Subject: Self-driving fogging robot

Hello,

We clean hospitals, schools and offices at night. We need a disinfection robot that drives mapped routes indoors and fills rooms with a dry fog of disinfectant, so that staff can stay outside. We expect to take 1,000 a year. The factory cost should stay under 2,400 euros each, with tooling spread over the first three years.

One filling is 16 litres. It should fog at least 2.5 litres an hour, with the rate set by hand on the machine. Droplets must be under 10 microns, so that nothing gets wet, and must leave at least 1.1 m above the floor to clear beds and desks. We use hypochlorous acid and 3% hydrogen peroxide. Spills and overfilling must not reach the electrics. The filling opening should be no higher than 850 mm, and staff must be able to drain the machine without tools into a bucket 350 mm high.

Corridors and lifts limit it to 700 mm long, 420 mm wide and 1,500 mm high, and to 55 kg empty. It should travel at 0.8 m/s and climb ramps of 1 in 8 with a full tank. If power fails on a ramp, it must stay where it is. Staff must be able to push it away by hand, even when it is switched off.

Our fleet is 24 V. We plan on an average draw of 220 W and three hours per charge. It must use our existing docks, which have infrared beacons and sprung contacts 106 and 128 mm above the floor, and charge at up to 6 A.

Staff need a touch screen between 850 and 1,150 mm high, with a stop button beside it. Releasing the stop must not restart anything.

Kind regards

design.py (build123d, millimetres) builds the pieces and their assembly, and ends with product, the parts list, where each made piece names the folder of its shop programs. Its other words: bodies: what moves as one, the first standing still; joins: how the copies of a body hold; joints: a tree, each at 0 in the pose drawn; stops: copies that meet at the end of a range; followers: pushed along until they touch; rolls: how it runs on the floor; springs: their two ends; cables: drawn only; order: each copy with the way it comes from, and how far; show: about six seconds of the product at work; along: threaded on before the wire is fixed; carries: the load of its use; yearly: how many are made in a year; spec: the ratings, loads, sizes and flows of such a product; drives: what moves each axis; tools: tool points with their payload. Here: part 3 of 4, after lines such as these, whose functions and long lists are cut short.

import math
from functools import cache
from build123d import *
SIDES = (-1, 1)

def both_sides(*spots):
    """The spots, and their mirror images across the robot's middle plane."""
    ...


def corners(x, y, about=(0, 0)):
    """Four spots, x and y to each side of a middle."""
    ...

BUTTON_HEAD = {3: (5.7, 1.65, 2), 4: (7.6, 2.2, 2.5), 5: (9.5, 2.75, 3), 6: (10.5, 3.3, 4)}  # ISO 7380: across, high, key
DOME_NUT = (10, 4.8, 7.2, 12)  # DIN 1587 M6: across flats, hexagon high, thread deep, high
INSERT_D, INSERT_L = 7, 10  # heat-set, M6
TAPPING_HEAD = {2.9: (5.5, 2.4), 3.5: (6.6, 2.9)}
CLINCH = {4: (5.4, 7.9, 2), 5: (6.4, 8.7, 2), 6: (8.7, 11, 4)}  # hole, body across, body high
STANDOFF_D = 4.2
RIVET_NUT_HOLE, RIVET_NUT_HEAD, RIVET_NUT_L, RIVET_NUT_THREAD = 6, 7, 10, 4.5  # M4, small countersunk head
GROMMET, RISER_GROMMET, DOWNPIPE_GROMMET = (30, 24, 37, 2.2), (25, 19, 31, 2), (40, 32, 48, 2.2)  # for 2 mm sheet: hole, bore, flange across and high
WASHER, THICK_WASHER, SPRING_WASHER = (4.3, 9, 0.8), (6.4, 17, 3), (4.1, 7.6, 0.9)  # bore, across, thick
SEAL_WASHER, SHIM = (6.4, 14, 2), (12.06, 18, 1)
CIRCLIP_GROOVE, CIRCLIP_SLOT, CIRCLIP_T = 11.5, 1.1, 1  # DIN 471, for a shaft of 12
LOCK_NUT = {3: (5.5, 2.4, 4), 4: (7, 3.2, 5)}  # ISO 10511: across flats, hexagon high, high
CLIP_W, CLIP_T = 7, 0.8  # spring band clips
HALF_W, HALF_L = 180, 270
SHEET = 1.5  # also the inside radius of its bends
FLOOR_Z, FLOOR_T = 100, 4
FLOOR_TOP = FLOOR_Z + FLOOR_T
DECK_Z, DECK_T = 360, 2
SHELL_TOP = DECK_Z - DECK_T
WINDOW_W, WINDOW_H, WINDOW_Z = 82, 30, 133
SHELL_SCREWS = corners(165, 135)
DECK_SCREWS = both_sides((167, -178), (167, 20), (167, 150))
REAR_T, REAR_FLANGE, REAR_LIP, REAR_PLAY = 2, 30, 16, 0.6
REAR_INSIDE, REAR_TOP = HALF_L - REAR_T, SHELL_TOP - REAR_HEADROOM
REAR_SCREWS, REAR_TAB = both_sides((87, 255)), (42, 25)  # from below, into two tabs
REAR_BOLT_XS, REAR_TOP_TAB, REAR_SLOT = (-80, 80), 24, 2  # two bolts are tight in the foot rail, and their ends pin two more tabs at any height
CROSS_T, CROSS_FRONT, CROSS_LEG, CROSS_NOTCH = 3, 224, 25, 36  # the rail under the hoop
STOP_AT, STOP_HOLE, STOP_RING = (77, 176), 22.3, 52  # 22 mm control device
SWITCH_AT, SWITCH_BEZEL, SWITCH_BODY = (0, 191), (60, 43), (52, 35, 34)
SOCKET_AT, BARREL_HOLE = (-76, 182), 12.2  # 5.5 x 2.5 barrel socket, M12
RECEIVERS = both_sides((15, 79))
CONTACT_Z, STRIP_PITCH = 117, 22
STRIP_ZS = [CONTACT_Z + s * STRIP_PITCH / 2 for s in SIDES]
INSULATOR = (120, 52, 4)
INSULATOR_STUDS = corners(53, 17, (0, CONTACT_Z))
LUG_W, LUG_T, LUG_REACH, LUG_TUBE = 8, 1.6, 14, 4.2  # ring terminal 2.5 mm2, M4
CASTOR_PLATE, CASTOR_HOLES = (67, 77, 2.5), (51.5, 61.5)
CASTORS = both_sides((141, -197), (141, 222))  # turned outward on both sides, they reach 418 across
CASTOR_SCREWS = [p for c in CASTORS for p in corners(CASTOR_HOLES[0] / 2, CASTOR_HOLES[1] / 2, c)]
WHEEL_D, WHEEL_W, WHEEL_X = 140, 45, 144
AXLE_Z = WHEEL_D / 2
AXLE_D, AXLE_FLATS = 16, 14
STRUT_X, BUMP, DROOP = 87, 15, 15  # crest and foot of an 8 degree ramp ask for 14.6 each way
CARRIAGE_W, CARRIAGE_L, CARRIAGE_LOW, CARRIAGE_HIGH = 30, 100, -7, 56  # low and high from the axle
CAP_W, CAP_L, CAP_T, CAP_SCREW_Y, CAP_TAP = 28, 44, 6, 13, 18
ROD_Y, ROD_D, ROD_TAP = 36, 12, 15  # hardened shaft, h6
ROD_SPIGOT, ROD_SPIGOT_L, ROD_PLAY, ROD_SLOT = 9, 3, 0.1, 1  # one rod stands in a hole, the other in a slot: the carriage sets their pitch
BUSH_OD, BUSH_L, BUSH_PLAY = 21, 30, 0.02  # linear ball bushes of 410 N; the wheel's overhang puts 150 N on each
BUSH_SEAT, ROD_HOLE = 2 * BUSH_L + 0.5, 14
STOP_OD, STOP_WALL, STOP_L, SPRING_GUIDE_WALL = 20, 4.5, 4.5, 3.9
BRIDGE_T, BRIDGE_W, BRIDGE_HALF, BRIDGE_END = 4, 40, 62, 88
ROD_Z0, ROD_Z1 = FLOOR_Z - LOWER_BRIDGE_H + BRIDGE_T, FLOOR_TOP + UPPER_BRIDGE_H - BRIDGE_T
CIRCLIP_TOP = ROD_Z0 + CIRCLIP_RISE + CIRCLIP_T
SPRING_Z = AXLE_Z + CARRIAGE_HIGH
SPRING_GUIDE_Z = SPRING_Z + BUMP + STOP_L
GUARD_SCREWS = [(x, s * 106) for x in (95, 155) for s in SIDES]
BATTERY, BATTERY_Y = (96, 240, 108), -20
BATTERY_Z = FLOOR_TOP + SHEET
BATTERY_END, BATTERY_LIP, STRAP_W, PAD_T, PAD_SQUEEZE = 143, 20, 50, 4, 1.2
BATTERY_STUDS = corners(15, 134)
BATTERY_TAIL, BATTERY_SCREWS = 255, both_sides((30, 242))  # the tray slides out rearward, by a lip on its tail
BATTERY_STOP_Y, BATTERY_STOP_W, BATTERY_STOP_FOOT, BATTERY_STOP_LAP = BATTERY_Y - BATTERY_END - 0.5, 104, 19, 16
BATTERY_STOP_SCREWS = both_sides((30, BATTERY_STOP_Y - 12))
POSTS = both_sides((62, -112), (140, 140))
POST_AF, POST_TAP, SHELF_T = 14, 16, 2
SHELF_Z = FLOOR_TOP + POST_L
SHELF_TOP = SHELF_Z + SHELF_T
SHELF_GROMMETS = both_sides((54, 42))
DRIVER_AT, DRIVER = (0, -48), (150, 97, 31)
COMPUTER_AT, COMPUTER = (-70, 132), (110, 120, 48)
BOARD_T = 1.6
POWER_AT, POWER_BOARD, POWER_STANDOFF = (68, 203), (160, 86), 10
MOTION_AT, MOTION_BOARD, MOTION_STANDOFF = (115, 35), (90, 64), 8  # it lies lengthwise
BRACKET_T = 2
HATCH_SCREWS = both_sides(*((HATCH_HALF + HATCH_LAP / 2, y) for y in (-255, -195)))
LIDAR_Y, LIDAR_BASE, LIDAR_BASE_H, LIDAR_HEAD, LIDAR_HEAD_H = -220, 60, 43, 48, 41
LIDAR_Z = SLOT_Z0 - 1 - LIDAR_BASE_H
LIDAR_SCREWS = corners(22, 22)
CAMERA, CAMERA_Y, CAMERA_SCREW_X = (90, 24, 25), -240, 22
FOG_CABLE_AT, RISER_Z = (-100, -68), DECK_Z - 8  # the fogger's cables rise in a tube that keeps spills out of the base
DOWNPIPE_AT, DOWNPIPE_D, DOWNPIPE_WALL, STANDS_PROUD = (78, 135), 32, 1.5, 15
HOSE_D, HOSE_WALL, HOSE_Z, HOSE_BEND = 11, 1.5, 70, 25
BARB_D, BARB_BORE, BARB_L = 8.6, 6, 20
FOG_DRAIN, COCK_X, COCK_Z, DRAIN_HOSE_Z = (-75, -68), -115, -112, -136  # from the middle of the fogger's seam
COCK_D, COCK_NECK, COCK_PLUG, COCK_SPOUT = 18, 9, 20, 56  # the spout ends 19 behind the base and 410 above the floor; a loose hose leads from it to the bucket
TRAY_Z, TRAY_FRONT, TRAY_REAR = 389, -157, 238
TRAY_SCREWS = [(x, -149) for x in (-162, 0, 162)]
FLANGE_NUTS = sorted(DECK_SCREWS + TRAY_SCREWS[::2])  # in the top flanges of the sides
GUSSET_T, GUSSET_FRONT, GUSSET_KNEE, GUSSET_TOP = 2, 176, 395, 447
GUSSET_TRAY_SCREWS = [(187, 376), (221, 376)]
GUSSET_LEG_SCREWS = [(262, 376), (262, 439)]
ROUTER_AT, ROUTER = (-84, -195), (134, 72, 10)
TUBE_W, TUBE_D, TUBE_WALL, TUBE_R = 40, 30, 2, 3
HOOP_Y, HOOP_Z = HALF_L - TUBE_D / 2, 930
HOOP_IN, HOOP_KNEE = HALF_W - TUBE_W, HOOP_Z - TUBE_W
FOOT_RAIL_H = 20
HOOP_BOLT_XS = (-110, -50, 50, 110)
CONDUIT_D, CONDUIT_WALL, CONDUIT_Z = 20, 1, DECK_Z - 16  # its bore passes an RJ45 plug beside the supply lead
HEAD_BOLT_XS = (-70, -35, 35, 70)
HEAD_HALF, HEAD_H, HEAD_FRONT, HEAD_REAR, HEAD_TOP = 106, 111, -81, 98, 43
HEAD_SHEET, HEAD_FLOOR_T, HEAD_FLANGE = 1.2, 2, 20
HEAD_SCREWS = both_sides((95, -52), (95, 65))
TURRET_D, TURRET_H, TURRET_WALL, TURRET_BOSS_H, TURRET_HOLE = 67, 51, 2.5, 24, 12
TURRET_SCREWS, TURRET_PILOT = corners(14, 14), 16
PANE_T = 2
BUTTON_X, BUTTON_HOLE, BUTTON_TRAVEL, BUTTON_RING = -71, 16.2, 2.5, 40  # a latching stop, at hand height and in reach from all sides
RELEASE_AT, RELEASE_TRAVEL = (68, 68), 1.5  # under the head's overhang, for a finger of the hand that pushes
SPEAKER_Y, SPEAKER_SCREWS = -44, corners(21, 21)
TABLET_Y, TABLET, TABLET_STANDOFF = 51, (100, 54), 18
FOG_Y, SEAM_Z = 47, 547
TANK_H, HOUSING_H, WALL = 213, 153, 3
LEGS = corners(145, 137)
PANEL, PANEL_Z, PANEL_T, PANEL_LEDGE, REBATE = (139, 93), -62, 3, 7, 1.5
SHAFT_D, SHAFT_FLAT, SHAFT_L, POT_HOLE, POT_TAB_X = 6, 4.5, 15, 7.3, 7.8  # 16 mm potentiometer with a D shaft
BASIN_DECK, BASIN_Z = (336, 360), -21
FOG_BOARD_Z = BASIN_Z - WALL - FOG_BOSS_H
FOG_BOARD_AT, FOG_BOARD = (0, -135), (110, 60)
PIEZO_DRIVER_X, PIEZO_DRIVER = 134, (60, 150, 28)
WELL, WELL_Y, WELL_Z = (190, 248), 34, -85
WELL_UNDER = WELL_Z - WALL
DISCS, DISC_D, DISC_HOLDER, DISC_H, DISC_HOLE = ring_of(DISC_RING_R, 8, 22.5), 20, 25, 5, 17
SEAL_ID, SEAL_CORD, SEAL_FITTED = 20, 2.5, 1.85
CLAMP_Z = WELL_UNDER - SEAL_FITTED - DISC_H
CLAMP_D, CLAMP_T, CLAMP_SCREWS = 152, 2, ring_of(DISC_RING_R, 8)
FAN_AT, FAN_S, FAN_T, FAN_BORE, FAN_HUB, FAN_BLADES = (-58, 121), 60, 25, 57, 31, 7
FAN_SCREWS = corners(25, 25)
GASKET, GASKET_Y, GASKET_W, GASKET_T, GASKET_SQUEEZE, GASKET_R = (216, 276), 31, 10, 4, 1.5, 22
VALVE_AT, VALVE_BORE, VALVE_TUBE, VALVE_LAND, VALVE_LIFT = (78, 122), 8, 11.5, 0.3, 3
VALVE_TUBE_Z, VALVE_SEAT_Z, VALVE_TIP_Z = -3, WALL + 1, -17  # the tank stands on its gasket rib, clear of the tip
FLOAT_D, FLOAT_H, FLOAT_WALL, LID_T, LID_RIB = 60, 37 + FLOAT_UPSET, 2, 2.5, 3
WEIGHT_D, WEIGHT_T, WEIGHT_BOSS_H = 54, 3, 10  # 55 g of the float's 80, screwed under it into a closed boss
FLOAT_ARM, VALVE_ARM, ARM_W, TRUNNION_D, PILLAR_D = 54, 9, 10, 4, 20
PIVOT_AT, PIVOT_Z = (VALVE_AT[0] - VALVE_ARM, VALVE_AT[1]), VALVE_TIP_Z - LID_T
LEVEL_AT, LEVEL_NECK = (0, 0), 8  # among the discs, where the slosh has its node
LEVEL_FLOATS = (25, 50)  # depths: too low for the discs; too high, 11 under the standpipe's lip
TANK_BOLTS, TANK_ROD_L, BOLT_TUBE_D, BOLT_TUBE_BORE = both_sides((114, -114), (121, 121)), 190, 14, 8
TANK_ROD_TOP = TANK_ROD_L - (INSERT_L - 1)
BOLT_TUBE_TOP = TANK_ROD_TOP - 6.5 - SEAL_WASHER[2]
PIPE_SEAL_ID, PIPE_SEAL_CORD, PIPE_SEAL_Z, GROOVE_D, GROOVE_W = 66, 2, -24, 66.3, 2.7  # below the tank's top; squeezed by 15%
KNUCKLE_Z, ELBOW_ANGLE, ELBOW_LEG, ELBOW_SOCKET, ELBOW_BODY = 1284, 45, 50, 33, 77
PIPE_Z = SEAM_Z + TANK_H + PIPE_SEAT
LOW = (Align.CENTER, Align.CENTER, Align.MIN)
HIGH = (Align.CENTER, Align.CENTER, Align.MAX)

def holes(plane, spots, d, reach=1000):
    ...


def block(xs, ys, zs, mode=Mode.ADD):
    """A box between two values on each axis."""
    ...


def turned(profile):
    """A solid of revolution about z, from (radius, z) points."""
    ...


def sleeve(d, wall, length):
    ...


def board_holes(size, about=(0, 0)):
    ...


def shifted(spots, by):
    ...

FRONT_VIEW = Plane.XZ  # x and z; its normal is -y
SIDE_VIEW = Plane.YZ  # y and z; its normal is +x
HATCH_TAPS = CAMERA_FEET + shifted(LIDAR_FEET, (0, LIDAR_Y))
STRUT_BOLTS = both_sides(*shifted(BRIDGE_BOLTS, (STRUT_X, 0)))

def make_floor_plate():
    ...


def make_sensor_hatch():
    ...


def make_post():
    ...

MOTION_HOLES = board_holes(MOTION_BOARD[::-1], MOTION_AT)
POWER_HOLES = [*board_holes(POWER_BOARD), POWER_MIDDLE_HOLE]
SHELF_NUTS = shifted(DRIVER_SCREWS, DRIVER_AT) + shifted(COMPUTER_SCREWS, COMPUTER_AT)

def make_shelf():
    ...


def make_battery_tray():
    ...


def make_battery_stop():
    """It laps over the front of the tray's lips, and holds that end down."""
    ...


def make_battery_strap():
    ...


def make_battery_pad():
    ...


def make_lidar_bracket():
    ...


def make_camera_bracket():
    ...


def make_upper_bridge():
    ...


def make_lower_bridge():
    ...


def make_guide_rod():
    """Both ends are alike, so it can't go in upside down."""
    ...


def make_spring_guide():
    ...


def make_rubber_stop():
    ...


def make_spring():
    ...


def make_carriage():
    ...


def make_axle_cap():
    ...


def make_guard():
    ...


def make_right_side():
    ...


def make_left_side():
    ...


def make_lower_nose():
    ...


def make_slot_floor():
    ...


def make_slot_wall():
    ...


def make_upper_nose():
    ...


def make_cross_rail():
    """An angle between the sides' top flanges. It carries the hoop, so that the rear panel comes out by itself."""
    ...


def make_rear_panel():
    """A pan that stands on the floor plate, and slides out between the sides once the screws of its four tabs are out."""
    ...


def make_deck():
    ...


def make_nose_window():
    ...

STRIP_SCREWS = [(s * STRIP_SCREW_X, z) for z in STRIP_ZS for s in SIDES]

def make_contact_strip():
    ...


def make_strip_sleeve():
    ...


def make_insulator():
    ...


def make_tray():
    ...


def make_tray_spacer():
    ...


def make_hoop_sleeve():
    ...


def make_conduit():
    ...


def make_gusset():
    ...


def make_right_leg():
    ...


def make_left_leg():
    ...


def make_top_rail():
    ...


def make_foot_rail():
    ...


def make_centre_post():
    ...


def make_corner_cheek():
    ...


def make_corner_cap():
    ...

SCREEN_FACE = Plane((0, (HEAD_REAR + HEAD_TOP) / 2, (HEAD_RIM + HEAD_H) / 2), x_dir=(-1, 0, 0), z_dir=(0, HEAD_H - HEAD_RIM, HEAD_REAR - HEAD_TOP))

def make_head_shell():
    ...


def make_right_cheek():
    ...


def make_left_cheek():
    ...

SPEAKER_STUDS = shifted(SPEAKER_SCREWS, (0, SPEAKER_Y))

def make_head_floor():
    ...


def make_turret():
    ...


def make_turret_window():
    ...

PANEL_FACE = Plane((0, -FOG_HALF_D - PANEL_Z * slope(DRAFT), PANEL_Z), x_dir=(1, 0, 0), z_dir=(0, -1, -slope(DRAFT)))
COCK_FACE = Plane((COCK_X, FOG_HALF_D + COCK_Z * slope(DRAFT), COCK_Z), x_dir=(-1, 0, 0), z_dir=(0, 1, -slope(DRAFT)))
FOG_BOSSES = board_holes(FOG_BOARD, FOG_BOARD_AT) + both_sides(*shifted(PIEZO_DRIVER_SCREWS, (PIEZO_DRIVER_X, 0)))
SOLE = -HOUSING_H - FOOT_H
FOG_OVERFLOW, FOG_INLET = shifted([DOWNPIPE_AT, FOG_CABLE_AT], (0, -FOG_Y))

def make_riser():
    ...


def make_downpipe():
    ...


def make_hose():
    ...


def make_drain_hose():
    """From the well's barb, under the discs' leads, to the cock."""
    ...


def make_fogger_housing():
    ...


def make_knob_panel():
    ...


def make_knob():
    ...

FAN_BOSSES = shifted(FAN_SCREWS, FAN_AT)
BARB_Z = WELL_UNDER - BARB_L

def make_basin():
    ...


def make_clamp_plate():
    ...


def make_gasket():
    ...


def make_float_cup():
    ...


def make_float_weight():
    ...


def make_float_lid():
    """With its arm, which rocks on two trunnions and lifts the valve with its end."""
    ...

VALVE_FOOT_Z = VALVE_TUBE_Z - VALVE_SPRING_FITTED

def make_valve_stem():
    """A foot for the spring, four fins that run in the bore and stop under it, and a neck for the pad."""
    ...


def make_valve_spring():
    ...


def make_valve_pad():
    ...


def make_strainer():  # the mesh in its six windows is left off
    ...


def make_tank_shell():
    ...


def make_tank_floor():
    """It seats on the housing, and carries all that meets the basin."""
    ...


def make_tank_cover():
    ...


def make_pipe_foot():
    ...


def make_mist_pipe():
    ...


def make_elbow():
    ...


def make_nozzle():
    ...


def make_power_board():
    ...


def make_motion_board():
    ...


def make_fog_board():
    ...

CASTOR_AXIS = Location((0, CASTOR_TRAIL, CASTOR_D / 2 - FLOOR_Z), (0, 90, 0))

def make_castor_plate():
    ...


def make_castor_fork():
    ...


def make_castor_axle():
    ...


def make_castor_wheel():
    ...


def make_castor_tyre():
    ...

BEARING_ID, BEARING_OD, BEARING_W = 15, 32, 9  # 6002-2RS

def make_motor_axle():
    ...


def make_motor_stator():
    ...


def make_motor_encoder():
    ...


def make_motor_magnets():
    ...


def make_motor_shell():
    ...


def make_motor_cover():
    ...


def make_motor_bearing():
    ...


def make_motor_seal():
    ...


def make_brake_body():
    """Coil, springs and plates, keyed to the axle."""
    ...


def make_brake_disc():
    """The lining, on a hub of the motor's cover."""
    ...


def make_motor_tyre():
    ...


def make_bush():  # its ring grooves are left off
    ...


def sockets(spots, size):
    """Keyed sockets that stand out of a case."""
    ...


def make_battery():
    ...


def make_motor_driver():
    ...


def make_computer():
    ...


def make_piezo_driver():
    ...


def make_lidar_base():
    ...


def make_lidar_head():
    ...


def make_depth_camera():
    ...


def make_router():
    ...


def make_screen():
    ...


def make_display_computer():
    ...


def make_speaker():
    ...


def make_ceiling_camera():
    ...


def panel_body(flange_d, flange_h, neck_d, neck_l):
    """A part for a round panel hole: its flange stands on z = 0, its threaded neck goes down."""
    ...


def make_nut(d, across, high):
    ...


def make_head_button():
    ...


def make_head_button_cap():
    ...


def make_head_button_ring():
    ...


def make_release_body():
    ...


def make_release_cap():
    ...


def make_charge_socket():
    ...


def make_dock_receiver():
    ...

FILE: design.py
def make_level_switch():
    top = LEVEL_FLOATS[1] + 16
    with BuildPart() as switch:
        add(panel_body(16, 3, LEVEL_NECK, 13))
        add(turned([(0, 2), (3.5, 2), (3.5, top), (6, top), (6, top + 2), (0, top + 2)]))
        with Locations(*((0, 0, z) for z in LEVEL_FLOATS)):
            Cylinder(11, 14)
    return switch.part


def make_cock_body():
    """It stands out of the wall along z, with its lever on top (y) and its spout down."""
    r, tail, nose = BARB_D / 2, -COCK_NECK - 17, COCK_PLUG + 12
    spout = Plane((0, 0, COCK_SPOUT), z_dir=(0, -1, 0))
    with BuildPart() as body:
        add(turned([(0, tail), (r - 0.6, tail), (r, tail + 2), (r, -COCK_NECK), (6, -COCK_NECK), (6, 0), (COCK_D / 2 + 1, 0), (COCK_D / 2 + 1, 3), (COCK_D / 2, 3),
                    (COCK_D / 2, nose), (6, nose + 3), (6, COCK_SPOUT + 6), (0, COCK_SPOUT + 6)]))
        with BuildSketch(FRONT_VIEW):
            with Locations((0, COCK_PLUG)):
                Circle(COCK_D / 2 - 1)
        extrude(amount=-COCK_D / 2 - 2)
        add(spout * turned([(0, 0), (r, 0), (r, 22), (r - 0.6, 24), (0, 24)]))
        add([make_stud(BARB_BORE, tail, COCK_SPOUT + 3.5), spout * make_stud(BARB_BORE - 0.2, 0, 24), cock_plug(0.02)], mode=Mode.SUBTRACT)
    return body.part


def cock_plug(play):
    with BuildPart() as plug:
        with BuildSketch(FRONT_VIEW):
            Circle(6 + play)
        extrude(amount=5 + play, both=True)
        with BuildSketch(FRONT_VIEW):
            Circle(3 + play)
        extrude(amount=-COCK_D / 2 - 4)
    return plug.part.moved(Location((0, 0, COCK_PLUG)))


def make_cock_lever():
    """Plug, stem and lever, standing shut."""
    with BuildPart() as lever:
        add(cock_plug(0))
        holes(SIDE_VIEW, [(0, COCK_PLUG)], BARB_BORE)
        with BuildSketch(FRONT_VIEW.offset(-COCK_D / 2 - 3)):
            with Locations((-11, COCK_PLUG)):
                SlotCenterToCenter(22, 10)
        extrude(amount=-5)
    return lever.part


def make_clip(d):
    with BuildPart() as clip:
        add(sleeve(d + 2 * CLIP_T, CLIP_T, CLIP_W))
        for s in SIDES:  # the ears that open it
            block((d / 2, d / 2 + 5), (s * 2, s * (2 + CLIP_T)), (1, CLIP_W - 1))
    return clip.part


def make_ring_terminal():
    with BuildPart() as lug:
        with BuildSketch():
            Circle(LUG_W / 2)
            with Locations((LUG_W / 2, 0)):
                Rectangle(LUG_W, LUG_TUBE)
            Circle(WASHER[0] / 2, mode=Mode.SUBTRACT)
        extrude(amount=LUG_T)
        with BuildSketch(SIDE_VIEW.offset(LUG_REACH / 2)):
            with Locations((0, LUG_TUBE / 2)):
                RectangleRounded(LUG_TUBE, LUG_TUBE, 1.5)
        extrude(amount=LUG_REACH / 2)
    return lug.part

def make_main_switch():
    wide, high, deep = SWITCH_BODY
    with BuildPart() as switch:
        with BuildSketch():
            RectangleRounded(*SWITCH_BEZEL, 2)
        extrude(amount=2.5)
        Box(wide, high, deep, align=HIGH)
        with BuildSketch(FRONT_VIEW):
            Polygon((-21, 2), (21, 2), (21, 7), (0, 3.5), (-21, 3), align=None)  # rocker
        extrude(amount=14, both=True)
        for s in SIDES:  # sprung catches
            with BuildSketch(FRONT_VIEW):
                Polygon((s * (wide / 2 - 1), -REAR_T), (s * (wide / 2 + 0.7), -REAR_T), (s * (wide / 2 - 1), -18), align=None)
            extrude(amount=6, both=True)
            block((s * (wide / 2 - 3.5), s * (wide / 2 - 1.2)), (-8, 8), (-14, -0.5), Mode.SUBTRACT)
        sockets([(x, y, -deep) for x, y in corners(14, 9)], (6.3, 0.8, 14))
    return switch.part


def make_stop_body():
    with BuildPart() as body:
        add(panel_body(29.5, 11, 22, 13))
        holes(Plane.XY.offset(11), [(0, 0)], 18.3, 6)
    return body.part


def make_stop_head():
    with BuildPart() as head:
        with Locations((0, 0, 20)):
            Cylinder(15, 19, align=LOW)
        fillet(head.edges().group_by(Axis.Z)[-1], 9)
        with Locations((0, 0, 10)):
            Cylinder(9, 12, align=LOW)
    return head.part


def make_stop_nut():
    with BuildPart() as nut:
        with BuildSketch(Plane.XY.offset(-2)):
            Circle(14.5)
            Circle(11, mode=Mode.SUBTRACT)
            with PolarLocations(14.5, 12):
                Circle(1.45, mode=Mode.SUBTRACT)
        extrude(amount=-6)
    return nut.part


def make_stop_ring():
    with BuildPart() as ring:
        Cylinder(STOP_RING / 2, 0.5, align=HIGH)
        Hole(STOP_HOLE / 2)
    return ring.part


def make_stop_contacts():
    with BuildPart() as contacts:
        block((-14.5, 14.5), (-14.5, 14.5), (-19, -13))
        with Locations((-5, 0, -19), (5, 0, -19)):
            Box(9.7, 38, 28, align=HIGH)
    return contacts.part


def make_pot_body():
    with BuildPart() as body:
        Cylinder(8.25, 8.5, align=HIGH)
        Cylinder(3.5, 7, align=LOW)
        block((-7, 7), (-12.5, 0), (-3.3, -1.9))
        sockets([(x, -11, -3.55) for x in (-5, 0, 5)], (2.2, 13, 0.5))
        sockets([(POT_TAB_X, 0, 0.5)], (0.9, 2.4, 2))
        holes(Plane.XY.offset(7), [(0, 0)], SHAFT_D + 0.12, 8.5)
    return body.part


def make_pot_shaft():
    with BuildPart() as shaft:
        add(turned([(0, -1.4), (SHAFT_D / 2, -1.4), (SHAFT_D / 2, SHAFT_L - 0.5), (SHAFT_D / 2 - 0.5, SHAFT_L), (0, SHAFT_L)]))
        block((-5, 5), (SHAFT_FLAT - SHAFT_D / 2, 5), (8, SHAFT_L), Mode.SUBTRACT)
    return shaft.part


def make_disc():
    with BuildPart() as disc:
        Cylinder(DISC_HOLDER / 2, DISC_H, align=LOW)
        holes(Plane.XY, [(0, 0)], DISC_D - 4, DISC_H - 1.3)  # the back of the ceramic, where the leads are soldered
    return disc.part


def make_o_ring(bore, cord):
    with BuildPart() as seal:
        Torus((bore + cord) / 2, cord / 2)
    return seal.part


def make_fan_frame():
    with BuildPart() as frame:
        with BuildSketch(Plane.XY, Plane.XY.offset(FAN_T - 4)):
            RectangleRounded(FAN_S, FAN_S, 4)
        extrude(amount=4)
        Cylinder(FAN_S / 2 - 0.2, FAN_T, align=LOW)
        holes(Plane.XY, [(0, 0)], FAN_BORE)
        holes(Plane.XY, FAN_SCREWS, 4.3)
        Cylinder(FAN_HUB / 2, 3, align=LOW)
        with PolarLocations((FAN_BORE + FAN_HUB) / 4, 3):
            Box((FAN_BORE - FAN_HUB) / 2 + 1.6, 3.8, 3, align=LOW)
        Cylinder(4, 15, align=LOW)  # bearing tube
    return frame.part


def make_fan_rotor():
    with BuildPart() as rotor:
        with Locations((0, 0, 3.4)):
            Cylinder(FAN_HUB / 2, FAN_T - 4, align=LOW)
        with PolarLocations((FAN_BORE + FAN_HUB) / 4 - 1.5, FAN_BLADES):
            with Locations((0, 0, 14)):
                Box((FAN_BORE - FAN_HUB) / 2 + 3, 21, 1.2, rotation=(55, 0, 0))
        Cylinder(FAN_BORE / 2 - 0.8, FAN_T, align=LOW, mode=Mode.INTERSECT)
        holes(Plane.XY, [(0, 0)], 8.1, 15.05)
    return rotor.part


def make_grommet(hole, bore, flange, high):
    with BuildPart() as grommet:
        with Locations((0, 0, high / 2), (0, 0, -DECK_T - high / 2)):
            Cylinder(flange / 2, high)
        fillet(grommet.edges().filter_by(GeomType.CIRCLE), 0.8)
        Cylinder(hole / 2, DECK_T, align=HIGH)
        Hole(bore / 2)
        fillet(grommet.edges().filter_by(GeomType.CIRCLE).filter_by(lambda e: abs(e.radius - bore / 2) < 0.01), 0.4)
    return grommet.part


# ---------------------------------------------------------------- Bought: fasteners

@cache
def make_screw(d, length):
    """ISO 7380 button head screw."""
    across, high, key = BUTTON_HEAD[d]
    with BuildPart() as screw:
        with BuildSketch(Plane.XZ):
            with BuildLine():
                Polyline((0.22 * across, high), (0, high), (0, -length), (0.4 * d, -length), (d / 2, 0.1 * d - length), (d / 2, 0), (across / 2, 0), (across / 2, 0.15 * high))
                RadiusArc((across / 2, 0.15 * high), (0.22 * across, high), -0.6 * across)
            make_face()
        revolve(axis=Axis.Z)
        with BuildSketch(Plane.XY.offset(high)):
            RegularPolygon(key / 2, 6, major_radius=False)
        extrude(amount=-0.6 * high, mode=Mode.SUBTRACT)
    return screw.part


def make_dome_nut():
    across, hexagon, deep, high = DOME_NUT
    dome = high - deep
    with BuildPart() as nut:
        add(make_nut(6, across, hexagon))
        Cylinder(dome, deep, align=LOW)
        with Locations((0, 0, deep)):
            Sphere(dome, arc_size1=0, align=LOW)
        Cylinder(3, deep, align=LOW, mode=Mode.SUBTRACT)
    return nut.part


def make_insert():
    return turned([(3, 0), (INSERT_D / 2, 0), (INSERT_D / 2, -INSERT_L), (3, -INSERT_L)])


@cache
def make_tapping_screw(d, length):
    across, high = TAPPING_HEAD[d]
    with BuildPart() as screw:
        add(turned([(0, -length), (0.1 * d, -length), (d / 2, 0.8 * d - length), (d / 2, 0), (across / 2, 0), (across / 2, 0.55 * high), (0.33 * across, high), (0, high)]))
        with Locations((0, 0, high)):
            Box(0.5 * across, 0.7, high, mode=Mode.SUBTRACT)
            Box(0.7, 0.5 * across, high, mode=Mode.SUBTRACT)
    return screw.part


@cache
def make_clinch_nut(d):
    hole, across, high = CLINCH[d]
    return turned([(d / 2, -0.9), (hole / 2, -0.9), (hole / 2, 0), (across / 2, 0), (across / 2, high), (d / 2, high)])


@cache
def make_standoff(length):
    return turned([(1.5, 0), (STANDOFF_D / 2, 0), (STANDOFF_D / 2, length), (1.5, length)])


def make_stud(d, start, end):
    return turned([(0, start), (d / 2, start), (d / 2, end), (0, end)])


def make_lock_nut(d):
    across, hexagon, high = LOCK_NUT[d]
    with BuildPart() as nut:
        add(make_nut(d, across, hexagon))
        add(turned([(d / 2, hexagon - 0.2), (0.47 * across, hexagon - 0.2), (0.4 * across, high), (d / 2, high)]))
    return nut.part


def make_washer(bore, across, thick):
    return sleeve(across, (across - bore) / 2, thick)


def make_circlip():
    """DIN 471, as it sits in its groove."""
    inner, back, lug, gap, eye = CIRCLIP_GROOVE / 2, 1.8, 3.3, 3.3, 1.7
    eyes = both_sides((gap, -math.sqrt((inner + lug - eye) ** 2 - gap**2)))
    with BuildPart() as ring:
        with BuildSketch():
            with Locations((0, 0.2 * back)):
                Circle(inner + 0.8 * back)
            with Locations((0, -0.6 * inner)):
                Rectangle(gap + 2 * lug, inner + lug, align=(Align.CENTER, Align.MAX))
            Circle(inner + lug, mode=Mode.INTERSECT)
            Circle(inner, mode=Mode.SUBTRACT)
            Rectangle(gap, inner + 2 * lug, align=(Align.CENTER, Align.MAX), mode=Mode.SUBTRACT)
        extrude(amount=CIRCLIP_T)
        holes(Plane.XY, eyes, eye)
    return ring.part


def make_rivet_nut():  # the collar that setting folds behind the wall is left off
    hole, head, neck = RIVET_NUT_HOLE / 2, RIVET_NUT_HEAD / 2, RIVET_NUT_THREAD - RIVET_NUT_L
    return turned([(2.35, 0), (head, 0), (hole, hole - head), (hole, -RIVET_NUT_L), (2, -RIVET_NUT_L), (2, neck), (2.35, neck)])


# ---------------------------------------------------------------- Places

UP, DOWN, LEFT, RIGHT, FORE, AFT = (0, 0, 1), (0, 0, -1), (-1, 0, 0), (1, 0, 0), (0, -1, 0), (0, 1, 0)
HERE = Location()
FOG = Location((0, FOG_Y, SEAM_Z))
HEAD = Location((0, HOOP_Y, HOOP_Z))
PANEL_BACK = FOG * PANEL_FACE.offset(-REBATE).location
ELBOW = Location((0, FOG_Y, KNUCKLE_Z))
NOZZLE = ELBOW * Location((0, 0, 0), (ELBOW_ANGLE, 0, 0)) * Location((0, 0, ELBOW_LEG))
FAN = FOG * Location((*FAN_AT, WELL_UNDER), (180, 0, 0))
PIVOT = FOG * Location((*PIVOT_AT, PIVOT_Z))
FLOAT = PIVOT * Location((-FLOAT_ARM, 0, 0))
VALVE = FOG * Location((*VALVE_AT, 0))
COCK = FOG * COCK_FACE.location
PACK = Location((0, BATTERY_Y, BATTERY_Z))
POWER = Location((*POWER_AT, SHELF_Z + POWER_STANDOFF))
MOTION = Location((*MOTION_AT, SHELF_Z + MOTION_STANDOFF), (0, 0, -90))
FOG_CONTROL = Location((*FOG_BOARD_AT, FOG_BOARD_Z), (0, 180, 0))  # in the fogger
STOP = Location((STOP_AT[0], HALF_L + 0.5, STOP_AT[1]), (-90, 0, 0))
HEAD_STOP = HEAD * Location((BUTTON_X, 0, HEAD_H + 0.5))
RELEASE = HEAD * Location((*RELEASE_AT, 0), (180, 0, 0))
MOTORS = [Plane((s * WHEEL_X, 0, AXLE_Z), x_dir=AFT, z_dir=(-s, 0, 0)).location for s in SIDES]
RODS = [(s * STRUT_X, t * ROD_Y) for s in SIDES for t in SIDES]
TERMINALS, IDLE_SCREWS = STRIP_SCREWS[1:3], STRIP_SCREWS[::3]
INSULATOR_BACK = REAR_INSIDE - INSULATOR[2]


def level(spots, z, way=UP, frame=HERE):
    """Places at one height, with their own +z up or down."""
    return [frame * Location((x, y, z), (0 if way == UP else 180, 0, 0)) for x, y in spots]


def upright(spots, y, way):
    """Places on a cross wall, given as (x, z), with their own +z fore or aft."""
    return [Location((x, y, z), (90 if way == FORE else -90, 0, 0)) for x, z in spots]


def sideways(spots, x, outward=True):
    """Places on the left and then the right wall, given as (y, z), with their own +z outward or inward."""
    return [Location((s * x, y, z), (0, 90 * s * (1 if outward else -1), 0)) for s in SIDES for y, z in spots]


def at_each(places, piece):
    return [place * piece for place in places]


if __name__ == "__main__":
    motor_bearings = [m * Location((0, 0, z)) for m in MOTORS for z in (-2 * BEARING_W, BEARING_W)]
    castor_axles = [place * CASTOR_AXIS for place in level(CASTORS, FLOOR_Z)]
    hoop_corners = [Plane((s * HOOP_IN, HOOP_Y, HOOP_KNEE), x_dir=(s, 0, 0), z_dir=(0, -s, 0)).location for s in SIDES]
    hoop_bolts, rear_bolts = ([(x, HOOP_Y) for x in xs] for xs in (HOOP_BOLT_XS, REAR_BOLT_XS))
    rod_ends = level(RODS, ROD_Z1 + BRIDGE_T) + level(RODS, ROD_Z0 - BRIDGE_T, DOWN)
    bush_shoulder = AXLE_Z + CARRIAGE_LOW + BUSH_SEAT
    terminals = [place * Location((0, 0, 0), (0, 0, turn)) for place, turn in zip(upright(TERMINALS, INSULATOR_BACK, FORE), (180, 0))]
    assembly = Compound(children=[
        HERE * make_floor_plate(),  # Floor plate-1
        *at_each(level(CASTOR_SCREWS, FLOOR_TOP), make_clinch_nut(6)),  # Castor nut
        *at_each(level(CASTORS, FLOOR_Z), make_castor_plate()),  # Castor plate
        *at_each(level(CASTORS, FLOOR_Z), make_castor_fork()),  # Castor fork
        *at_each(castor_axles, make_castor_axle()),  # Castor axle
        *at_each(castor_axles, make_castor_wheel()),  # Castor wheel
        *at_each(castor_axles, make_castor_tyre()),  # Castor tyre
        *at_each(level(CASTOR_SCREWS, FLOOR_Z - CASTOR_PLATE[2], DOWN), make_screw(6, 12)),  # Castor screw
        *at_each(level(both_sides((STRUT_X, 0)), FLOOR_TOP), make_upper_bridge()),  # Upper bridge
        *at_each(level(both_sides((STRUT_X, 0)), FLOOR_Z, DOWN), make_lower_bridge()),  # Lower bridge
        *at_each(level(STRUT_BOLTS, FLOOR_Z - BRIDGE_T, DOWN), make_screw(6, 16)),  # Bridge bolt
        *at_each(level(STRUT_BOLTS, FLOOR_TOP + BRIDGE_T), make_clinch_nut(6)),  # Bridge nut
        *at_each(level(RODS, ROD_Z0 - ROD_SPIGOT_L), make_guide_rod()),  # Guide rod
        *at_each(rod_ends, make_washer(*THICK_WASHER)),  # Rod washer
        *at_each([end * Location((0, 0, THICK_WASHER[2])) for end in rod_ends], make_screw(6, 16)),  # Rod screw
        *at_each(level(RODS, SPRING_GUIDE_Z - STOP_L) + level(RODS, CIRCLIP_TOP + SHIM[2]), make_rubber_stop()),  # Rubber stop
        *at_each(level(RODS, CIRCLIP_TOP), make_washer(*SHIM)),  # Rod shim
        *at_each(level(RODS, CIRCLIP_TOP - CIRCLIP_T), make_circlip()),  # Rod circlip
        *at_each(level(RODS, SPRING_GUIDE_Z), make_spring_guide()),  # Spring guide
        *at_each(level(RODS, SPRING_Z), make_spring()),  # Spring
        *at_each(level(both_sides((STRUT_X, 0)), AXLE_Z), make_carriage()),  # Carriage
        *at_each(level(RODS, bush_shoulder - BUSH_L) + level(RODS, bush_shoulder - 2 * BUSH_L), make_bush()),  # Bush
        *at_each(level(both_sides((STRUT_X, 0)), AXLE_Z - AXLE_D / 2 - CAP_T), make_axle_cap()),  # Axle cap
        *at_each(level(corners(STRUT_X, CAP_SCREW_Y), AXLE_Z - AXLE_D / 2 - CAP_T, DOWN), make_screw(6, 20)),  # Cap screw
        *at_each(MOTORS, make_motor_axle()),  # Motor axle
        *at_each(MOTORS, make_motor_stator()),  # Motor stator
        *at_each(MOTORS, make_motor_encoder()),  # Motor encoder
        *at_each(MOTORS, make_motor_magnets()),  # Motor magnets
        *at_each(MOTORS, make_motor_shell()),  # Motor shell
        *at_each(MOTORS, make_motor_cover()),  # Motor cover
        *at_each(motor_bearings, make_motor_bearing()),  # Motor bearing
        *at_each(MOTORS, make_motor_seal()),  # Motor seal
        *at_each(MOTORS, make_motor_tyre()),  # Motor tyre
        *at_each(MOTORS, make_brake_body()),  # Brake body
        *at_each(MOTORS, make_brake_disc()),  # Brake disc
        *at_each([Location((0, 0, 0), (0, 0, 180)), HERE], make_guard()),  # Guard
        *at_each(level(both_sides(*GUARD_SCREWS), FLOOR_Z - SHEET, DOWN), make_screw(4, 6)),  # Guard screw
        Location((0, BATTERY_STOP_Y, FLOOR_TOP)) * make_battery_stop(),  # Battery stop-1
        *at_each(level(BATTERY_STOP_SCREWS, FLOOR_TOP + BRACKET_T), make_screw(4, 6)),  # Battery stop screw
        PACK * Location((0, 0, -SHEET)) * make_battery_tray(),  # Battery tray-1
        *at_each(level(BATTERY_STUDS, -SHEET, UP, PACK), make_stud(4, 0, 10)),  # Battery stud
        PACK * make_battery(),  # Battery-1
        PACK * Location((0, 0, BATTERY[2] - PAD_SQUEEZE / 2)) * make_battery_pad(),  # Battery pad-1
        PACK * make_battery_strap(),  # Battery strap-1
        *at_each(level(BATTERY_STUDS, SHEET, UP, PACK), make_lock_nut(4)),  # Battery nut
        *at_each(level(BATTERY_SCREWS, 0, UP, PACK), make_screw(4, 6)),  # Battery screw
        *at_each(level(POWER_HOLES, -POWER_STANDOFF, UP, POWER), make_standoff(POWER_STANDOFF)),  # Power standoff
        POWER * make_power_board(),  # Power board-1
        *at_each(level(POWER_HOLES, BOARD_T, UP, POWER), make_screw(3, 6)),  # Power board screw
        Location((0, 0, FLOOR_Z - FLOOR_T)) * make_sensor_hatch(),  # Sensor hatch-1
        *at_each(level(HATCH_SCREWS, FLOOR_Z - FLOOR_T, DOWN), make_screw(4, 8)),  # Hatch screw
        Location((0, CAMERA_Y, FLOOR_Z)) * make_camera_bracket(),  # Camera bracket-1
        Location((0, CAMERA_Y, WINDOW_Z)) * make_depth_camera(),  # Depth camera-1
        *at_each(upright(both_sides((CAMERA_SCREW_X, WINDOW_Z)), CAMERA_Y + BRACKET_T, AFT), make_screw(3, 8)),  # Depth camera screw
        Location((0, LIDAR_Y, FLOOR_Z)) * make_lidar_bracket(),  # Lidar bracket-1
        Location((0, LIDAR_Y, LIDAR_Z)) * make_lidar_base(),  # Lidar base-1
        Location((0, LIDAR_Y, LIDAR_Z + LIDAR_BASE_H)) * make_lidar_head(),  # Lidar head-1
        *at_each(level(shifted(LIDAR_SCREWS, (0, LIDAR_Y)), LIDAR_Z - BRACKET_T, DOWN), make_screw(3, 8)),  # Lidar screw
        *at_each(level(HATCH_TAPS, FLOOR_Z + BRACKET_T), make_screw(4, 6)),  # Bracket screw
        *at_each(level(POSTS, FLOOR_TOP) + level(POSTS, SHELF_TOP), make_post()),  # Post
        *at_each(level(POSTS, FLOOR_Z, DOWN) + level(POSTS, DECK_Z), make_screw(6, 16)),  # Post screw
        *at_each(level(POSTS, SHELF_Z + SHELF_T / 2 + 15), make_stud(6, -30, 0)),  # Post stud
        Location((0, 0, SHELF_Z)) * make_shelf(),  # Shelf-1
        *at_each(level(SHELF_NUTS, SHELF_Z, DOWN), make_clinch_nut(4)),  # Shelf nut
        *at_each(level(MOTION_HOLES, SHELF_Z), make_standoff(MOTION_STANDOFF)),  # Motion standoff
        Location((*DRIVER_AT, SHELF_TOP)) * make_motor_driver(),  # Motor driver-1
        Location((*COMPUTER_AT, SHELF_TOP)) * make_computer(),  # Navigation computer-1
        *at_each(level(SHELF_NUTS, SHELF_TOP + 2), make_screw(4, 8)),  # Shelf screw
        MOTION * make_motion_board(),  # Motion board-1
        *at_each(level(board_holes(MOTION_BOARD), BOARD_T, UP, MOTION), make_screw(3, 6)),  # Motion board screw
        HERE * make_left_side(),  # Left side-1
        HERE * make_right_side(),  # Right side-1
        HERE * make_lower_nose(),  # Lower nose-1
        HERE * make_slot_floor(),  # Slot floor-1
        HERE * make_slot_wall(),  # Slot wall-1
        HERE * make_upper_nose(),  # Upper nose-1
        Location((0, 0, SHELL_TOP)) * make_cross_rail(),  # Cross rail-1
        HERE * make_rear_panel(),  # Rear panel-1
        *at_each(level(SHELL_SCREWS, FLOOR_TOP + SHEET), make_clinch_nut(4)),  # Shell nut
        *at_each(level(SHELL_SCREWS, FLOOR_Z, DOWN), make_screw(4, 8)),  # Shell screw
        *at_each(level(FLANGE_NUTS, SHELL_TOP - SHEET, DOWN), make_clinch_nut(4)),  # Deck nut
        *at_each(level(hoop_bolts, SHELL_TOP - CROSS_T, DOWN), make_clinch_nut(6)),  # Hoop nut
        *at_each(level(REAR_SCREWS, FLOOR_TOP + REAR_T), make_clinch_nut(4)),  # Rear nut
        *at_each(level(REAR_SCREWS, FLOOR_Z, DOWN), make_screw(4, 8)),  # Rear screw
        *at_each(upright([(0, WINDOW_Z)], SHEET - HALF_L, AFT), make_nose_window()),  # Nose window
        STOP * make_stop_ring(),  # Stop button ring-1
        STOP * make_stop_body(),  # Stop button body-1
        STOP * make_stop_head(),  # Stop button head-1
        STOP * Location((0, 0, 1.5 - REAR_T)) * make_stop_nut(),  # Stop button nut-1
        STOP * make_stop_contacts(),  # Stop button contacts-1
        *at_each(upright([SWITCH_AT], HALF_L, AFT), make_main_switch()),  # Main switch
        *at_each(upright([SOCKET_AT], HALF_L, AFT), make_charge_socket()),  # Charge socket
        *at_each(upright(RECEIVERS, HALF_L, AFT), make_dock_receiver()),  # Dock receiver
        *at_each(upright([SOCKET_AT, *RECEIVERS], REAR_INSIDE, FORE), make_nut(12, 14, 3)),  # Barrel nut
        *at_each(upright(INSULATOR_STUDS, HALF_L, FORE), make_stud(3, 0, 12)),  # Insulator stud
        *at_each(upright([(0, CONTACT_Z)], REAR_INSIDE, FORE), make_insulator()),  # Insulator
        *at_each(upright(INSULATOR_STUDS, INSULATOR_BACK, FORE), make_lock_nut(3)),  # Insulator nut
        *at_each(upright([(0, z) for z in STRIP_ZS], REAR_INSIDE, AFT), make_contact_strip()),  # Contact strip
        *at_each(upright(STRIP_SCREWS, REAR_INSIDE, FORE), make_strip_sleeve()),  # Strip sleeve
        *at_each(upright(IDLE_SCREWS, INSULATOR_BACK, FORE), make_washer(*WASHER)),  # Strip washer
        *at_each(upright(IDLE_SCREWS, INSULATOR_BACK - WASHER[2], FORE), make_screw(4, 10)),  # Strip screw
        *at_each(terminals, make_ring_terminal()),  # Ring terminal
        *at_each(upright(TERMINALS, INSULATOR_BACK - LUG_T, FORE), make_washer(*SPRING_WASHER)),  # Terminal washer
        *at_each(upright(TERMINALS, INSULATOR_BACK - LUG_T - SPRING_WASHER[2], FORE), make_screw(4, 12)),  # Terminal screw
        Location((0, 0, SHELL_TOP)) * make_deck(),  # Deck-1
        *at_each(level(SHELF_GROMMETS, SHELF_TOP), make_grommet(*GROMMET)),  # Grommet
        Location((*FOG_CABLE_AT, DECK_Z)) * make_grommet(*RISER_GROMMET),  # Riser grommet-1
        Location((*FOG_CABLE_AT, RISER_Z)) * make_riser(),  # Riser-1
        Location((*DOWNPIPE_AT, DECK_Z)) * make_grommet(*DOWNPIPE_GROMMET),  # Downpipe grommet-1
        Location((*DOWNPIPE_AT, FLOOR_TOP)) * make_downpipe(),  # Downpipe-1
        *at_each(level(DECK_SCREWS, DECK_Z), make_screw(4, 8)),  # Deck screw
        Location((*ROUTER_AT, DECK_Z)) * make_router(),  # Router-1
        HERE * make_tray(),  # Tray-1
        *at_each(level(TRAY_SCREWS[1:2], SHELL_TOP, DOWN), make_clinch_nut(4)),  # Tray nut
        *at_each(level(TRAY_SCREWS, DECK_Z), make_tray_spacer()),  # Tray spacer
        *at_each(level(TRAY_SCREWS, TRAY_Z), make_screw(4, 35)),  # Tray screw
        *at_each(sideways(GUSSET_TRAY_SCREWS, HALF_W - SHEET, False), make_clinch_nut(4)),  # Gusset nut
        *at_each(level(both_sides((HALF_W + GUSSET_T / 2, 0)), 0), make_gusset()),  # Gusset
        *at_each(sideways(GUSSET_TRAY_SCREWS, HALF_W + GUSSET_T), make_screw(4, 8)),  # Gusset screw
        *at_each(sideways(GUSSET_LEG_SCREWS, HALF_W + GUSSET_T), make_screw(4, 12)),  # Leg screw
        *at_each(sideways(GUSSET_LEG_SCREWS, HALF_W) + level([(x, 0) for x in HEAD_BOLT_XS], 0, UP, HEAD) + level(rear_bolts, DECK_Z + FOOT_RAIL_H), make_rivet_nut()),  # Rivet nut
        Location((TUBE_W / 2 - HALF_W, HOOP_Y, DECK_Z)) * make_left_leg(),  # Left leg-1
        Location((HALF_W - TUBE_W / 2, HOOP_Y, DECK_Z)) * make_right_leg(),  # Right leg-1
        Location((0, HOOP_Y, HOOP_Z - TUBE_W / 2)) * make_top_rail(),  # Top rail-1
        Location((0, HOOP_Y, DECK_Z + FOOT_RAIL_H / 2)) * make_foot_rail(),  # Foot rail-1
        Location((0, HOOP_Y, DECK_Z + FOOT_RAIL_H)) * make_centre_post(),  # Centre post-1
        *at_each([c * Location((0, 0, s * (TUBE_D - TUBE_WALL) / 2)) for c in hoop_corners for s in SIDES], make_corner_cheek()),  # Corner cheek
        *at_each(hoop_corners, make_corner_cap()),  # Corner cap
        *at_each(level(hoop_bolts, DECK_Z + FOOT_RAIL_H), make_screw(6, 30)),  # Hoop bolt
        *at_each(level(rear_bolts, DECK_Z + FOOT_RAIL_H), make_screw(4, 30)),  # Rear bolt
        *at_each(level(hoop_bolts, DECK_Z + TUBE_WALL), make_hoop_sleeve()),  # Hoop sleeve
        Location((0, HOOP_Y, CONDUIT_Z)) * make_conduit(),  # Conduit-1
        *at_each(level([(0, HOOP_Y)], HOOP_Z + HEAD_FLOOR_T) + level([(0, HOOP_Y)], SHELL_TOP - CLIP_W), make_clip(CONDUIT_D)),  # Conduit clip
        HEAD * make_head_floor(),  # Head floor-1
        *at_each(level([(x, 0) for x in HEAD_BOLT_XS], HEAD_FLOOR_T, UP, HEAD), make_screw(4, 12)),  # Head bolt
        *at_each(level(board_holes(TABLET, (0, TABLET_Y)), 0, UP, HEAD), make_standoff(TABLET_STANDOFF)),  # Head standoff
        HEAD * Location((0, TABLET_Y, TABLET_STANDOFF)) * make_display_computer(),  # Display computer-1
        *at_each(level(board_holes(TABLET, (0, TABLET_Y)), TABLET_STANDOFF + BOARD_T, UP, HEAD), make_screw(3, 6)),  # Display computer screw
        HEAD * Location((0, SPEAKER_Y, HEAD_FLOOR_T)) * make_speaker(),  # Speaker-1
        *at_each(level(SPEAKER_STUDS, 0, UP, HEAD), make_stud(3, 0, 10)),  # Speaker stud
        *at_each(level(SPEAKER_STUDS, HEAD_FLOOR_T + 1.5, UP, HEAD), make_lock_nut(3)),  # Speaker nut
        RELEASE * make_release_body(),  # Release button body-1
        RELEASE * make_release_cap(),  # Release button cap-1

        HEAD * Location((*RELEASE_AT, HEAD_FLOOR_T)) * make_nut(12, 14, 3),  # Release button nut-1
        HEAD * make_head_shell(),  # Head shell-1
        HEAD * make_left_cheek(),  # Left cheek-1
        HEAD * make_right_cheek(),  # Right cheek-1
        *at_each(level(HEAD_SCREWS, HEAD_FLOOR_T + HEAD_SHEET, UP, HEAD), make_clinch_nut(4)),  # Head nut
        *at_each(level(HEAD_SCREWS, 0, DOWN, HEAD), make_screw(4, 8)),  # Head screw
        HEAD * SCREEN_FACE.location * make_screen(),  # Screen-1
        HEAD_STOP * make_head_button_ring(),  # Head button ring-1
        HEAD_STOP * make_head_button(),  # Head button-1
        HEAD_STOP * make_head_button_cap(),  # Head button cap-1
        *at_each(level([(BUTTON_X, 0)], HEAD_H - HEAD_SHEET, DOWN, HEAD), make_nut(16, 19, 3)),  # Head button nut
        HEAD * Location((0, 0, HEAD_H)) * make_turret(),  # Turret-1
        HEAD * Location((0, 0, HEAD_H + TURRET_BOSS_H)) * make_ceiling_camera(),  # Ceiling camera-1
        HEAD * Location((0, 0, HEAD_H + TURRET_H - PANE_T)) * make_turret_window(),  # Turret window-1
        *at_each(level(TURRET_SCREWS, HEAD_H + TURRET_BOSS_H + BOARD_T, UP, HEAD) + level(TURRET_SCREWS, HEAD_H - HEAD_SHEET, DOWN, HEAD), make_tapping_screw(2.9, 9.5)),  # Turret screw
        FOG * make_fogger_housing(),  # Fogger housing-1
        *at_each(level(shifted(LEGS, (0, FOG_Y)), TRAY_Z - SHEET, DOWN), make_clinch_nut(5)),  # Fogger nut
        *at_each(level(LEGS, SOLE + 2 * WALL, UP, FOG), make_screw(5, 12)),  # Fogger screw
        PANEL_BACK * make_knob_panel(),  # Knob panel-1
        PANEL_BACK * make_pot_body(),  # Potentiometer body-1
        PANEL_BACK * make_pot_shaft(),  # Potentiometer shaft-1
        PANEL_BACK * Location((0, 0, PANEL_T)) * make_nut(7, 10, 2.5),  # Potentiometer nut-1
        PANEL_BACK * Location((0, 0, PANEL_T)) * make_knob(),  # Knob-1
        FOG * FOG_CONTROL * make_fog_board(),  # Fog board-1
        *at_each(level(FOG_BOSSES[:4], FOG_BOARD_Z - BOARD_T, DOWN, FOG), make_tapping_screw(2.9, 9.5)),  # Fog board screw
        *at_each([FOG * Location((s * PIEZO_DRIVER_X, 0, FOG_BOARD_Z), (0, 180, 0)) for s in SIDES], make_piezo_driver()),  # Piezo driver
        *at_each(level(FOG_BOSSES[4:], FOG_BOARD_Z - 2, DOWN, FOG), make_tapping_screw(2.9, 9.5)),  # Piezo driver screw
        FOG * make_basin(),  # Basin-1
        *at_each(level(DISCS, WELL_UNDER - SEAL_FITTED / 2, UP, FOG), make_o_ring(SEAL_ID, SEAL_CORD)),  # Disc seal
        *at_each(level(DISCS, CLAMP_Z, UP, FOG), make_disc()),  # Piezo disc
        FOG * Location((0, 0, CLAMP_Z)) * make_clamp_plate(),  # Clamp plate-1
        *at_each(level(CLAMP_SCREWS, CLAMP_Z - CLAMP_T, DOWN, FOG), make_tapping_screw(2.9, 13)),  # Clamp screw
        FAN * make_fan_frame(),  # Fan frame-1
        FAN * make_fan_rotor(),  # Fan rotor-1
        *at_each(level(FAN_BOSSES, WELL_UNDER - FAN_T, DOWN, FOG), make_tapping_screw(3.5, 32)),  # Fan screw
        FOG * Location((*LEVEL_AT, WELL_Z)) * make_level_switch(),  # Level switch-1
        *at_each(level([LEVEL_AT], WELL_UNDER, DOWN, FOG), make_nut(LEVEL_NECK, 13, 4)),  # Level switch nut
        Location((*DOWNPIPE_AT, HOSE_Z)) * make_hose(),  # Hose-1
        FOG * make_drain_hose(),  # Drain hose-1
        *at_each([*level([FOG_OVERFLOW, FOG_DRAIN], BARB_Z + 6, UP, FOG), COCK * Location((0, 0, -COCK_NECK - 11))], make_clip(HOSE_D)),  # Hose clip
        COCK * make_cock_body(),  # Drain cock body-1
        COCK * make_cock_lever(),  # Drain cock lever-1
        COCK * Location((0, 0, -WALL - 3)) * make_nut(12, 17, 3),  # Drain cock nut-1
        *at_each(level(TANK_BOLTS, 0, UP, FOG), make_insert()),  # Tank insert
        *at_each(level(TANK_BOLTS, BOLT_TUBE_TOP, UP, FOG), make_washer(*SEAL_WASHER)),  # Tank washer
        *at_each(level(TANK_BOLTS, TANK_ROD_TOP, UP, FOG), make_stud(6, -TANK_ROD_L, 0)),  # Tank rod
        *at_each(level(TANK_BOLTS, BOLT_TUBE_TOP + SEAL_WASHER[2], UP, FOG), make_dome_nut()),  # Tank nut
        FLOAT * Location((0, 0, -FLOAT_H)) * make_float_cup(),  # Float cup-1
        FLOAT * Location((0, 0, -FLOAT_H)) * make_float_weight(),  # Float weight-1
        FLOAT * Location((0, 0, -FLOAT_H - WEIGHT_T), (180, 0, 0)) * make_tapping_screw(2.9, 9.5),  # Float screw-1
        FLOAT * make_float_lid(),  # Float lid-1
        VALVE * make_valve_stem(),  # Valve stem-1
        VALVE * Location((0, 0, VALVE_FOOT_Z)) * make_valve_spring(),  # Valve spring-1
        VALVE * Location((0, 0, VALVE_SEAT_Z)) * make_valve_pad(),  # Valve pad-1
        VALVE * Location((0, 0, WALL)) * make_strainer(),  # Strainer-1
        FOG * Location((0, GASKET_Y, BASIN_Z)) * make_gasket(),  # Gasket-1
        FOG * make_tank_floor(),  # Tank floor-1
        FOG * make_tank_shell(),  # Tank shell-1
        FOG * make_tank_cover(),  # Tank cover-1
        FOG * Location((0, 0, TANK_H)) * make_pipe_foot(),  # Pipe foot-1
        FOG * Location((0, 0, TANK_H + PIPE_SEAL_Z)) * make_o_ring(PIPE_SEAL_ID, PIPE_SEAL_CORD),  # Pipe seal-1
        Location((0, FOG_Y, PIPE_Z)) * make_mist_pipe(),  # Mist pipe-1
        ELBOW * make_elbow(),  # Elbow-1
        NOZZLE * make_nozzle(),  # Nozzle-1
    ])

# ---------------------------------------------------------------- Pieces and ratings

WHITE, BLACK, ZINC = "#eef1f2 paint", "#17181a paint", "zinc steel"
WHITE_PLASTIC, BLACK_PLASTIC, RUBBER, GREEN, YELLOW = "#f0efec plastic", "#131416 plastic", "black rubber", "#1d6b3a plastic", "#f2c200 plastic"
DC01, S235 = "steel DC01", "mild steel S235"


def made(material, finish, *names, **more):
    return {name: {"folder": name.lower().replace(" ", "_"), "material": material, "finish": finish, **more} for name in names}


def standard(size, *names):
    """Screws are stainless, for the fog's sake; machine screws are bought with a nylon locking patch."""
    stainless = {"material": "stainless steel A2", "finish": "stainless steel"} if size.startswith(("ISO7380", "TAPPING")) else {}
    return {name: {"bought": size, **stainless} for name in names}


def unit(title, *parts):
    """The parts of one bought unit, each as (name, material, finish, grams, threads ...)."""
    return {name: {"bought": title, "material": material, "finish": finish, "grams": grams, **({"threads": threads} if threads else {})}
            for name, material, finish, grams, *threads in parts}


def thread(male, d, pitch, z0, z1, at=(0, 0)):
    return {"male": male, "d": d, "pitch": pitch, "from": [*at, z0], "to": [*at, z1]}


PIECES = {
    **made(S235, BLACK, "Floor plate", "Sensor hatch"),
    **made(DC01, BLACK, "Guard"),
    **made(S235, ZINC, "Upper bridge", "Lower bridge"),
    **made("steel C45", ZINC, "Axle cap"),  # it bears on the axle, 1 mm off the carriage; its screws take 3 N m
    **made("galvanised steel DX51D", ZINC, "Battery tray", "Battery strap", "Battery stop", "Lidar bracket", "Camera bracket"),
    **made("aluminium 5052-H32", "aluminium", "Shelf"),
    **made("aluminium 6061-T6", "aluminium", "Carriage"),
    **made("free-cutting steel 11SMnPb30", ZINC, "Post"),
    **made("hardened shaft steel", "chrome", "Guide rod"),  # sold ground and hard-chromed
    **made("stainless steel 304", "stainless steel", "Tray spacer", "Hoop sleeve"),
    **made("HDPE", BLACK_PLASTIC, "Conduit", "Riser", "Spring guide"),
    **made("PVC", "grey plastic", "Downpipe"),
    **made("silicone", "clear", "Hose", tube=HOSE_D),
    **made("stainless steel 304", "stainless steel", "Valve spring"),
    **made("brass C260", "brass", "Strip sleeve"),
    **made("stainless steel 316", "stainless steel", "Clamp plate", "Float weight"),
    **made("spring steel", ZINC, "Spring"),
    **made("rubber NBR", RUBBER, "Rubber stop"),
    **made("rubber FKM", RUBBER, "Valve pad"),
    **made("foam", "dark grey rubber", "Battery pad", "Gasket"),  # soft closed-cell EPDM, both squeezed by about a third
    **made(DC01, WHITE, "Left side", "Right side", "Lower nose", "Slot floor", "Slot wall", "Upper nose", "Rear panel", "Deck", "Tray", "Gusset"),
    **made(S235, WHITE, "Left leg", "Right leg", "Top rail", "Foot rail", "Centre post", "Corner cheek", "Corner cap", "Cross rail"),
    **made(DC01, WHITE, "Head shell", "Left cheek", "Right cheek", "Head floor"),
    **made("brass C260", "brass", "Contact strip"),
    **made("acetal (POM)", BLACK_PLASTIC, "Insulator"),
    **made("acrylic", BLACK_PLASTIC, "Nose window", "Turret window", "Knob panel"),  # the two windows pass infrared
    **made("ABS", WHITE_PLASTIC, "Fogger housing", "Knob", "Turret", "Pipe foot", "Nozzle"),
    **made("ABS", BLACK_PLASTIC, "Tank cover"),
    **made("PP", WHITE_PLASTIC, "Basin", "Tank shell", "Tank floor", "Float cup", "Float lid", "Valve stem"),  # milky white: it passes light where it is thin
    **made("PVC", WHITE_PLASTIC, "Mist pipe"),
    **made("FR4", GREEN, "Power board", "Motion board", "Fog board"),

    **standard("ISO7380 M3x6", "Power board screw", "Motion board screw", "Display computer screw"),
    **standard("ISO7380 M3x8", "Depth camera screw", "Lidar screw"),
    **standard("ISO7380 M4x6", "Guard screw", "Bracket screw", "Battery screw", "Battery stop screw"),
    **standard("ISO7380 M4x8", "Hatch screw", "Shelf screw", "Shell screw", "Rear screw", "Gusset screw", "Head screw"),
    **standard("ISO7380 M4x10", "Strip screw"),
    **standard("ISO7380 M4x12", "Leg screw", "Head bolt", "Terminal screw"),
    "Deck screw": {"bought": "ISO7380 M4x8", "material": "stainless steel A2", "finish": WHITE},
    **standard("ISO7380 M4x30", "Rear bolt"),
    **standard("ISO7380 M4x35", "Tray screw"),
    **standard("ISO7380 M5x12", "Fogger screw"),
    **standard("ISO7380 M6x12", "Castor screw"),
    **standard("ISO7380 M6x16", "Bridge bolt", "Rod screw", "Post screw"),
    **standard("ISO7380 M6x20", "Cap screw"),
    **standard("ISO7380 M6x30", "Hoop bolt"),
    **{name: {"bought": size, "material": "stainless steel A2", "finish": "stainless steel"} for name, size in (("Tank rod", f"ROD M6x{TANK_ROD_L}"), ("Tank nut", "DIN1587 M6"))},
    **standard(f"INSERT M6x{INSERT_L}", "Tank insert"),
    **standard("TAPPING 2.9x9.5", "Turret screw", "Fog board screw", "Piezo driver screw", "Float screw"),
    **standard("TAPPING 2.9x13", "Clamp screw"),
    **standard("TAPPING 3.5x32", "Fan screw"),
    **standard("CLINCH M4", "Shelf nut", "Shell nut", "Rear nut", "Deck nut", "Tray nut", "Gusset nut", "Head nut"),
    **standard("CLINCH M5", "Fogger nut"),
    **standard("CLINCH M6", "Castor nut", "Bridge nut", "Hoop nut"),
    **standard(f"STANDOFF M3x{POWER_STANDOFF}", "Power standoff"),
    **standard(f"STANDOFF M3x{MOTION_STANDOFF}", "Motion standoff"),
    **standard(f"STANDOFF M3x{TABLET_STANDOFF}", "Head standoff"),
    **standard("STUD M3x10", "Speaker stud"),
    **standard("STUD M3x12", "Insulator stud"),
    **standard("STUD M4x10", "Battery stud"),
    **standard("ISO10511 M4", "Battery nut"),
    **standard("ISO7089 M4", "Strip washer"),
    **unit("heavy washer DIN 7349 M6, 17 x 3, zinc steel", ("Rod washer", "mild steel", ZINC, 4.6)),
    **unit("shaft circlip DIN 471 12 x 1, groove 11.5 x 1.1", ("Rod circlip", "spring steel", "blackened spring steel", 0.5)),
    **unit("shim ring 12 x 18 x 1, steel, DIN 988", ("Rod shim", "steel", "steel", 1.11)),
    **unit("spring lock washer M4, DIN 127 B, 4.1 x 7.6 x 0.9", ("Terminal washer", "spring steel", ZINC, 0.19)),
    **unit("bare ring terminal 2.5 mm2, M4", ("Ring terminal", "copper, tinned", "tin", 1.2)),
    **unit(f"spring band clip for {HOSE_D} mm hose, stainless", ("Hose clip", "stainless steel", "stainless steel", 1.8)),
    **unit(f"spring band clip for {CONDUIT_D} mm hose, stainless", ("Conduit clip", "stainless steel", "stainless steel", 3)),
    **standard("ROD M6x30", "Post stud"),
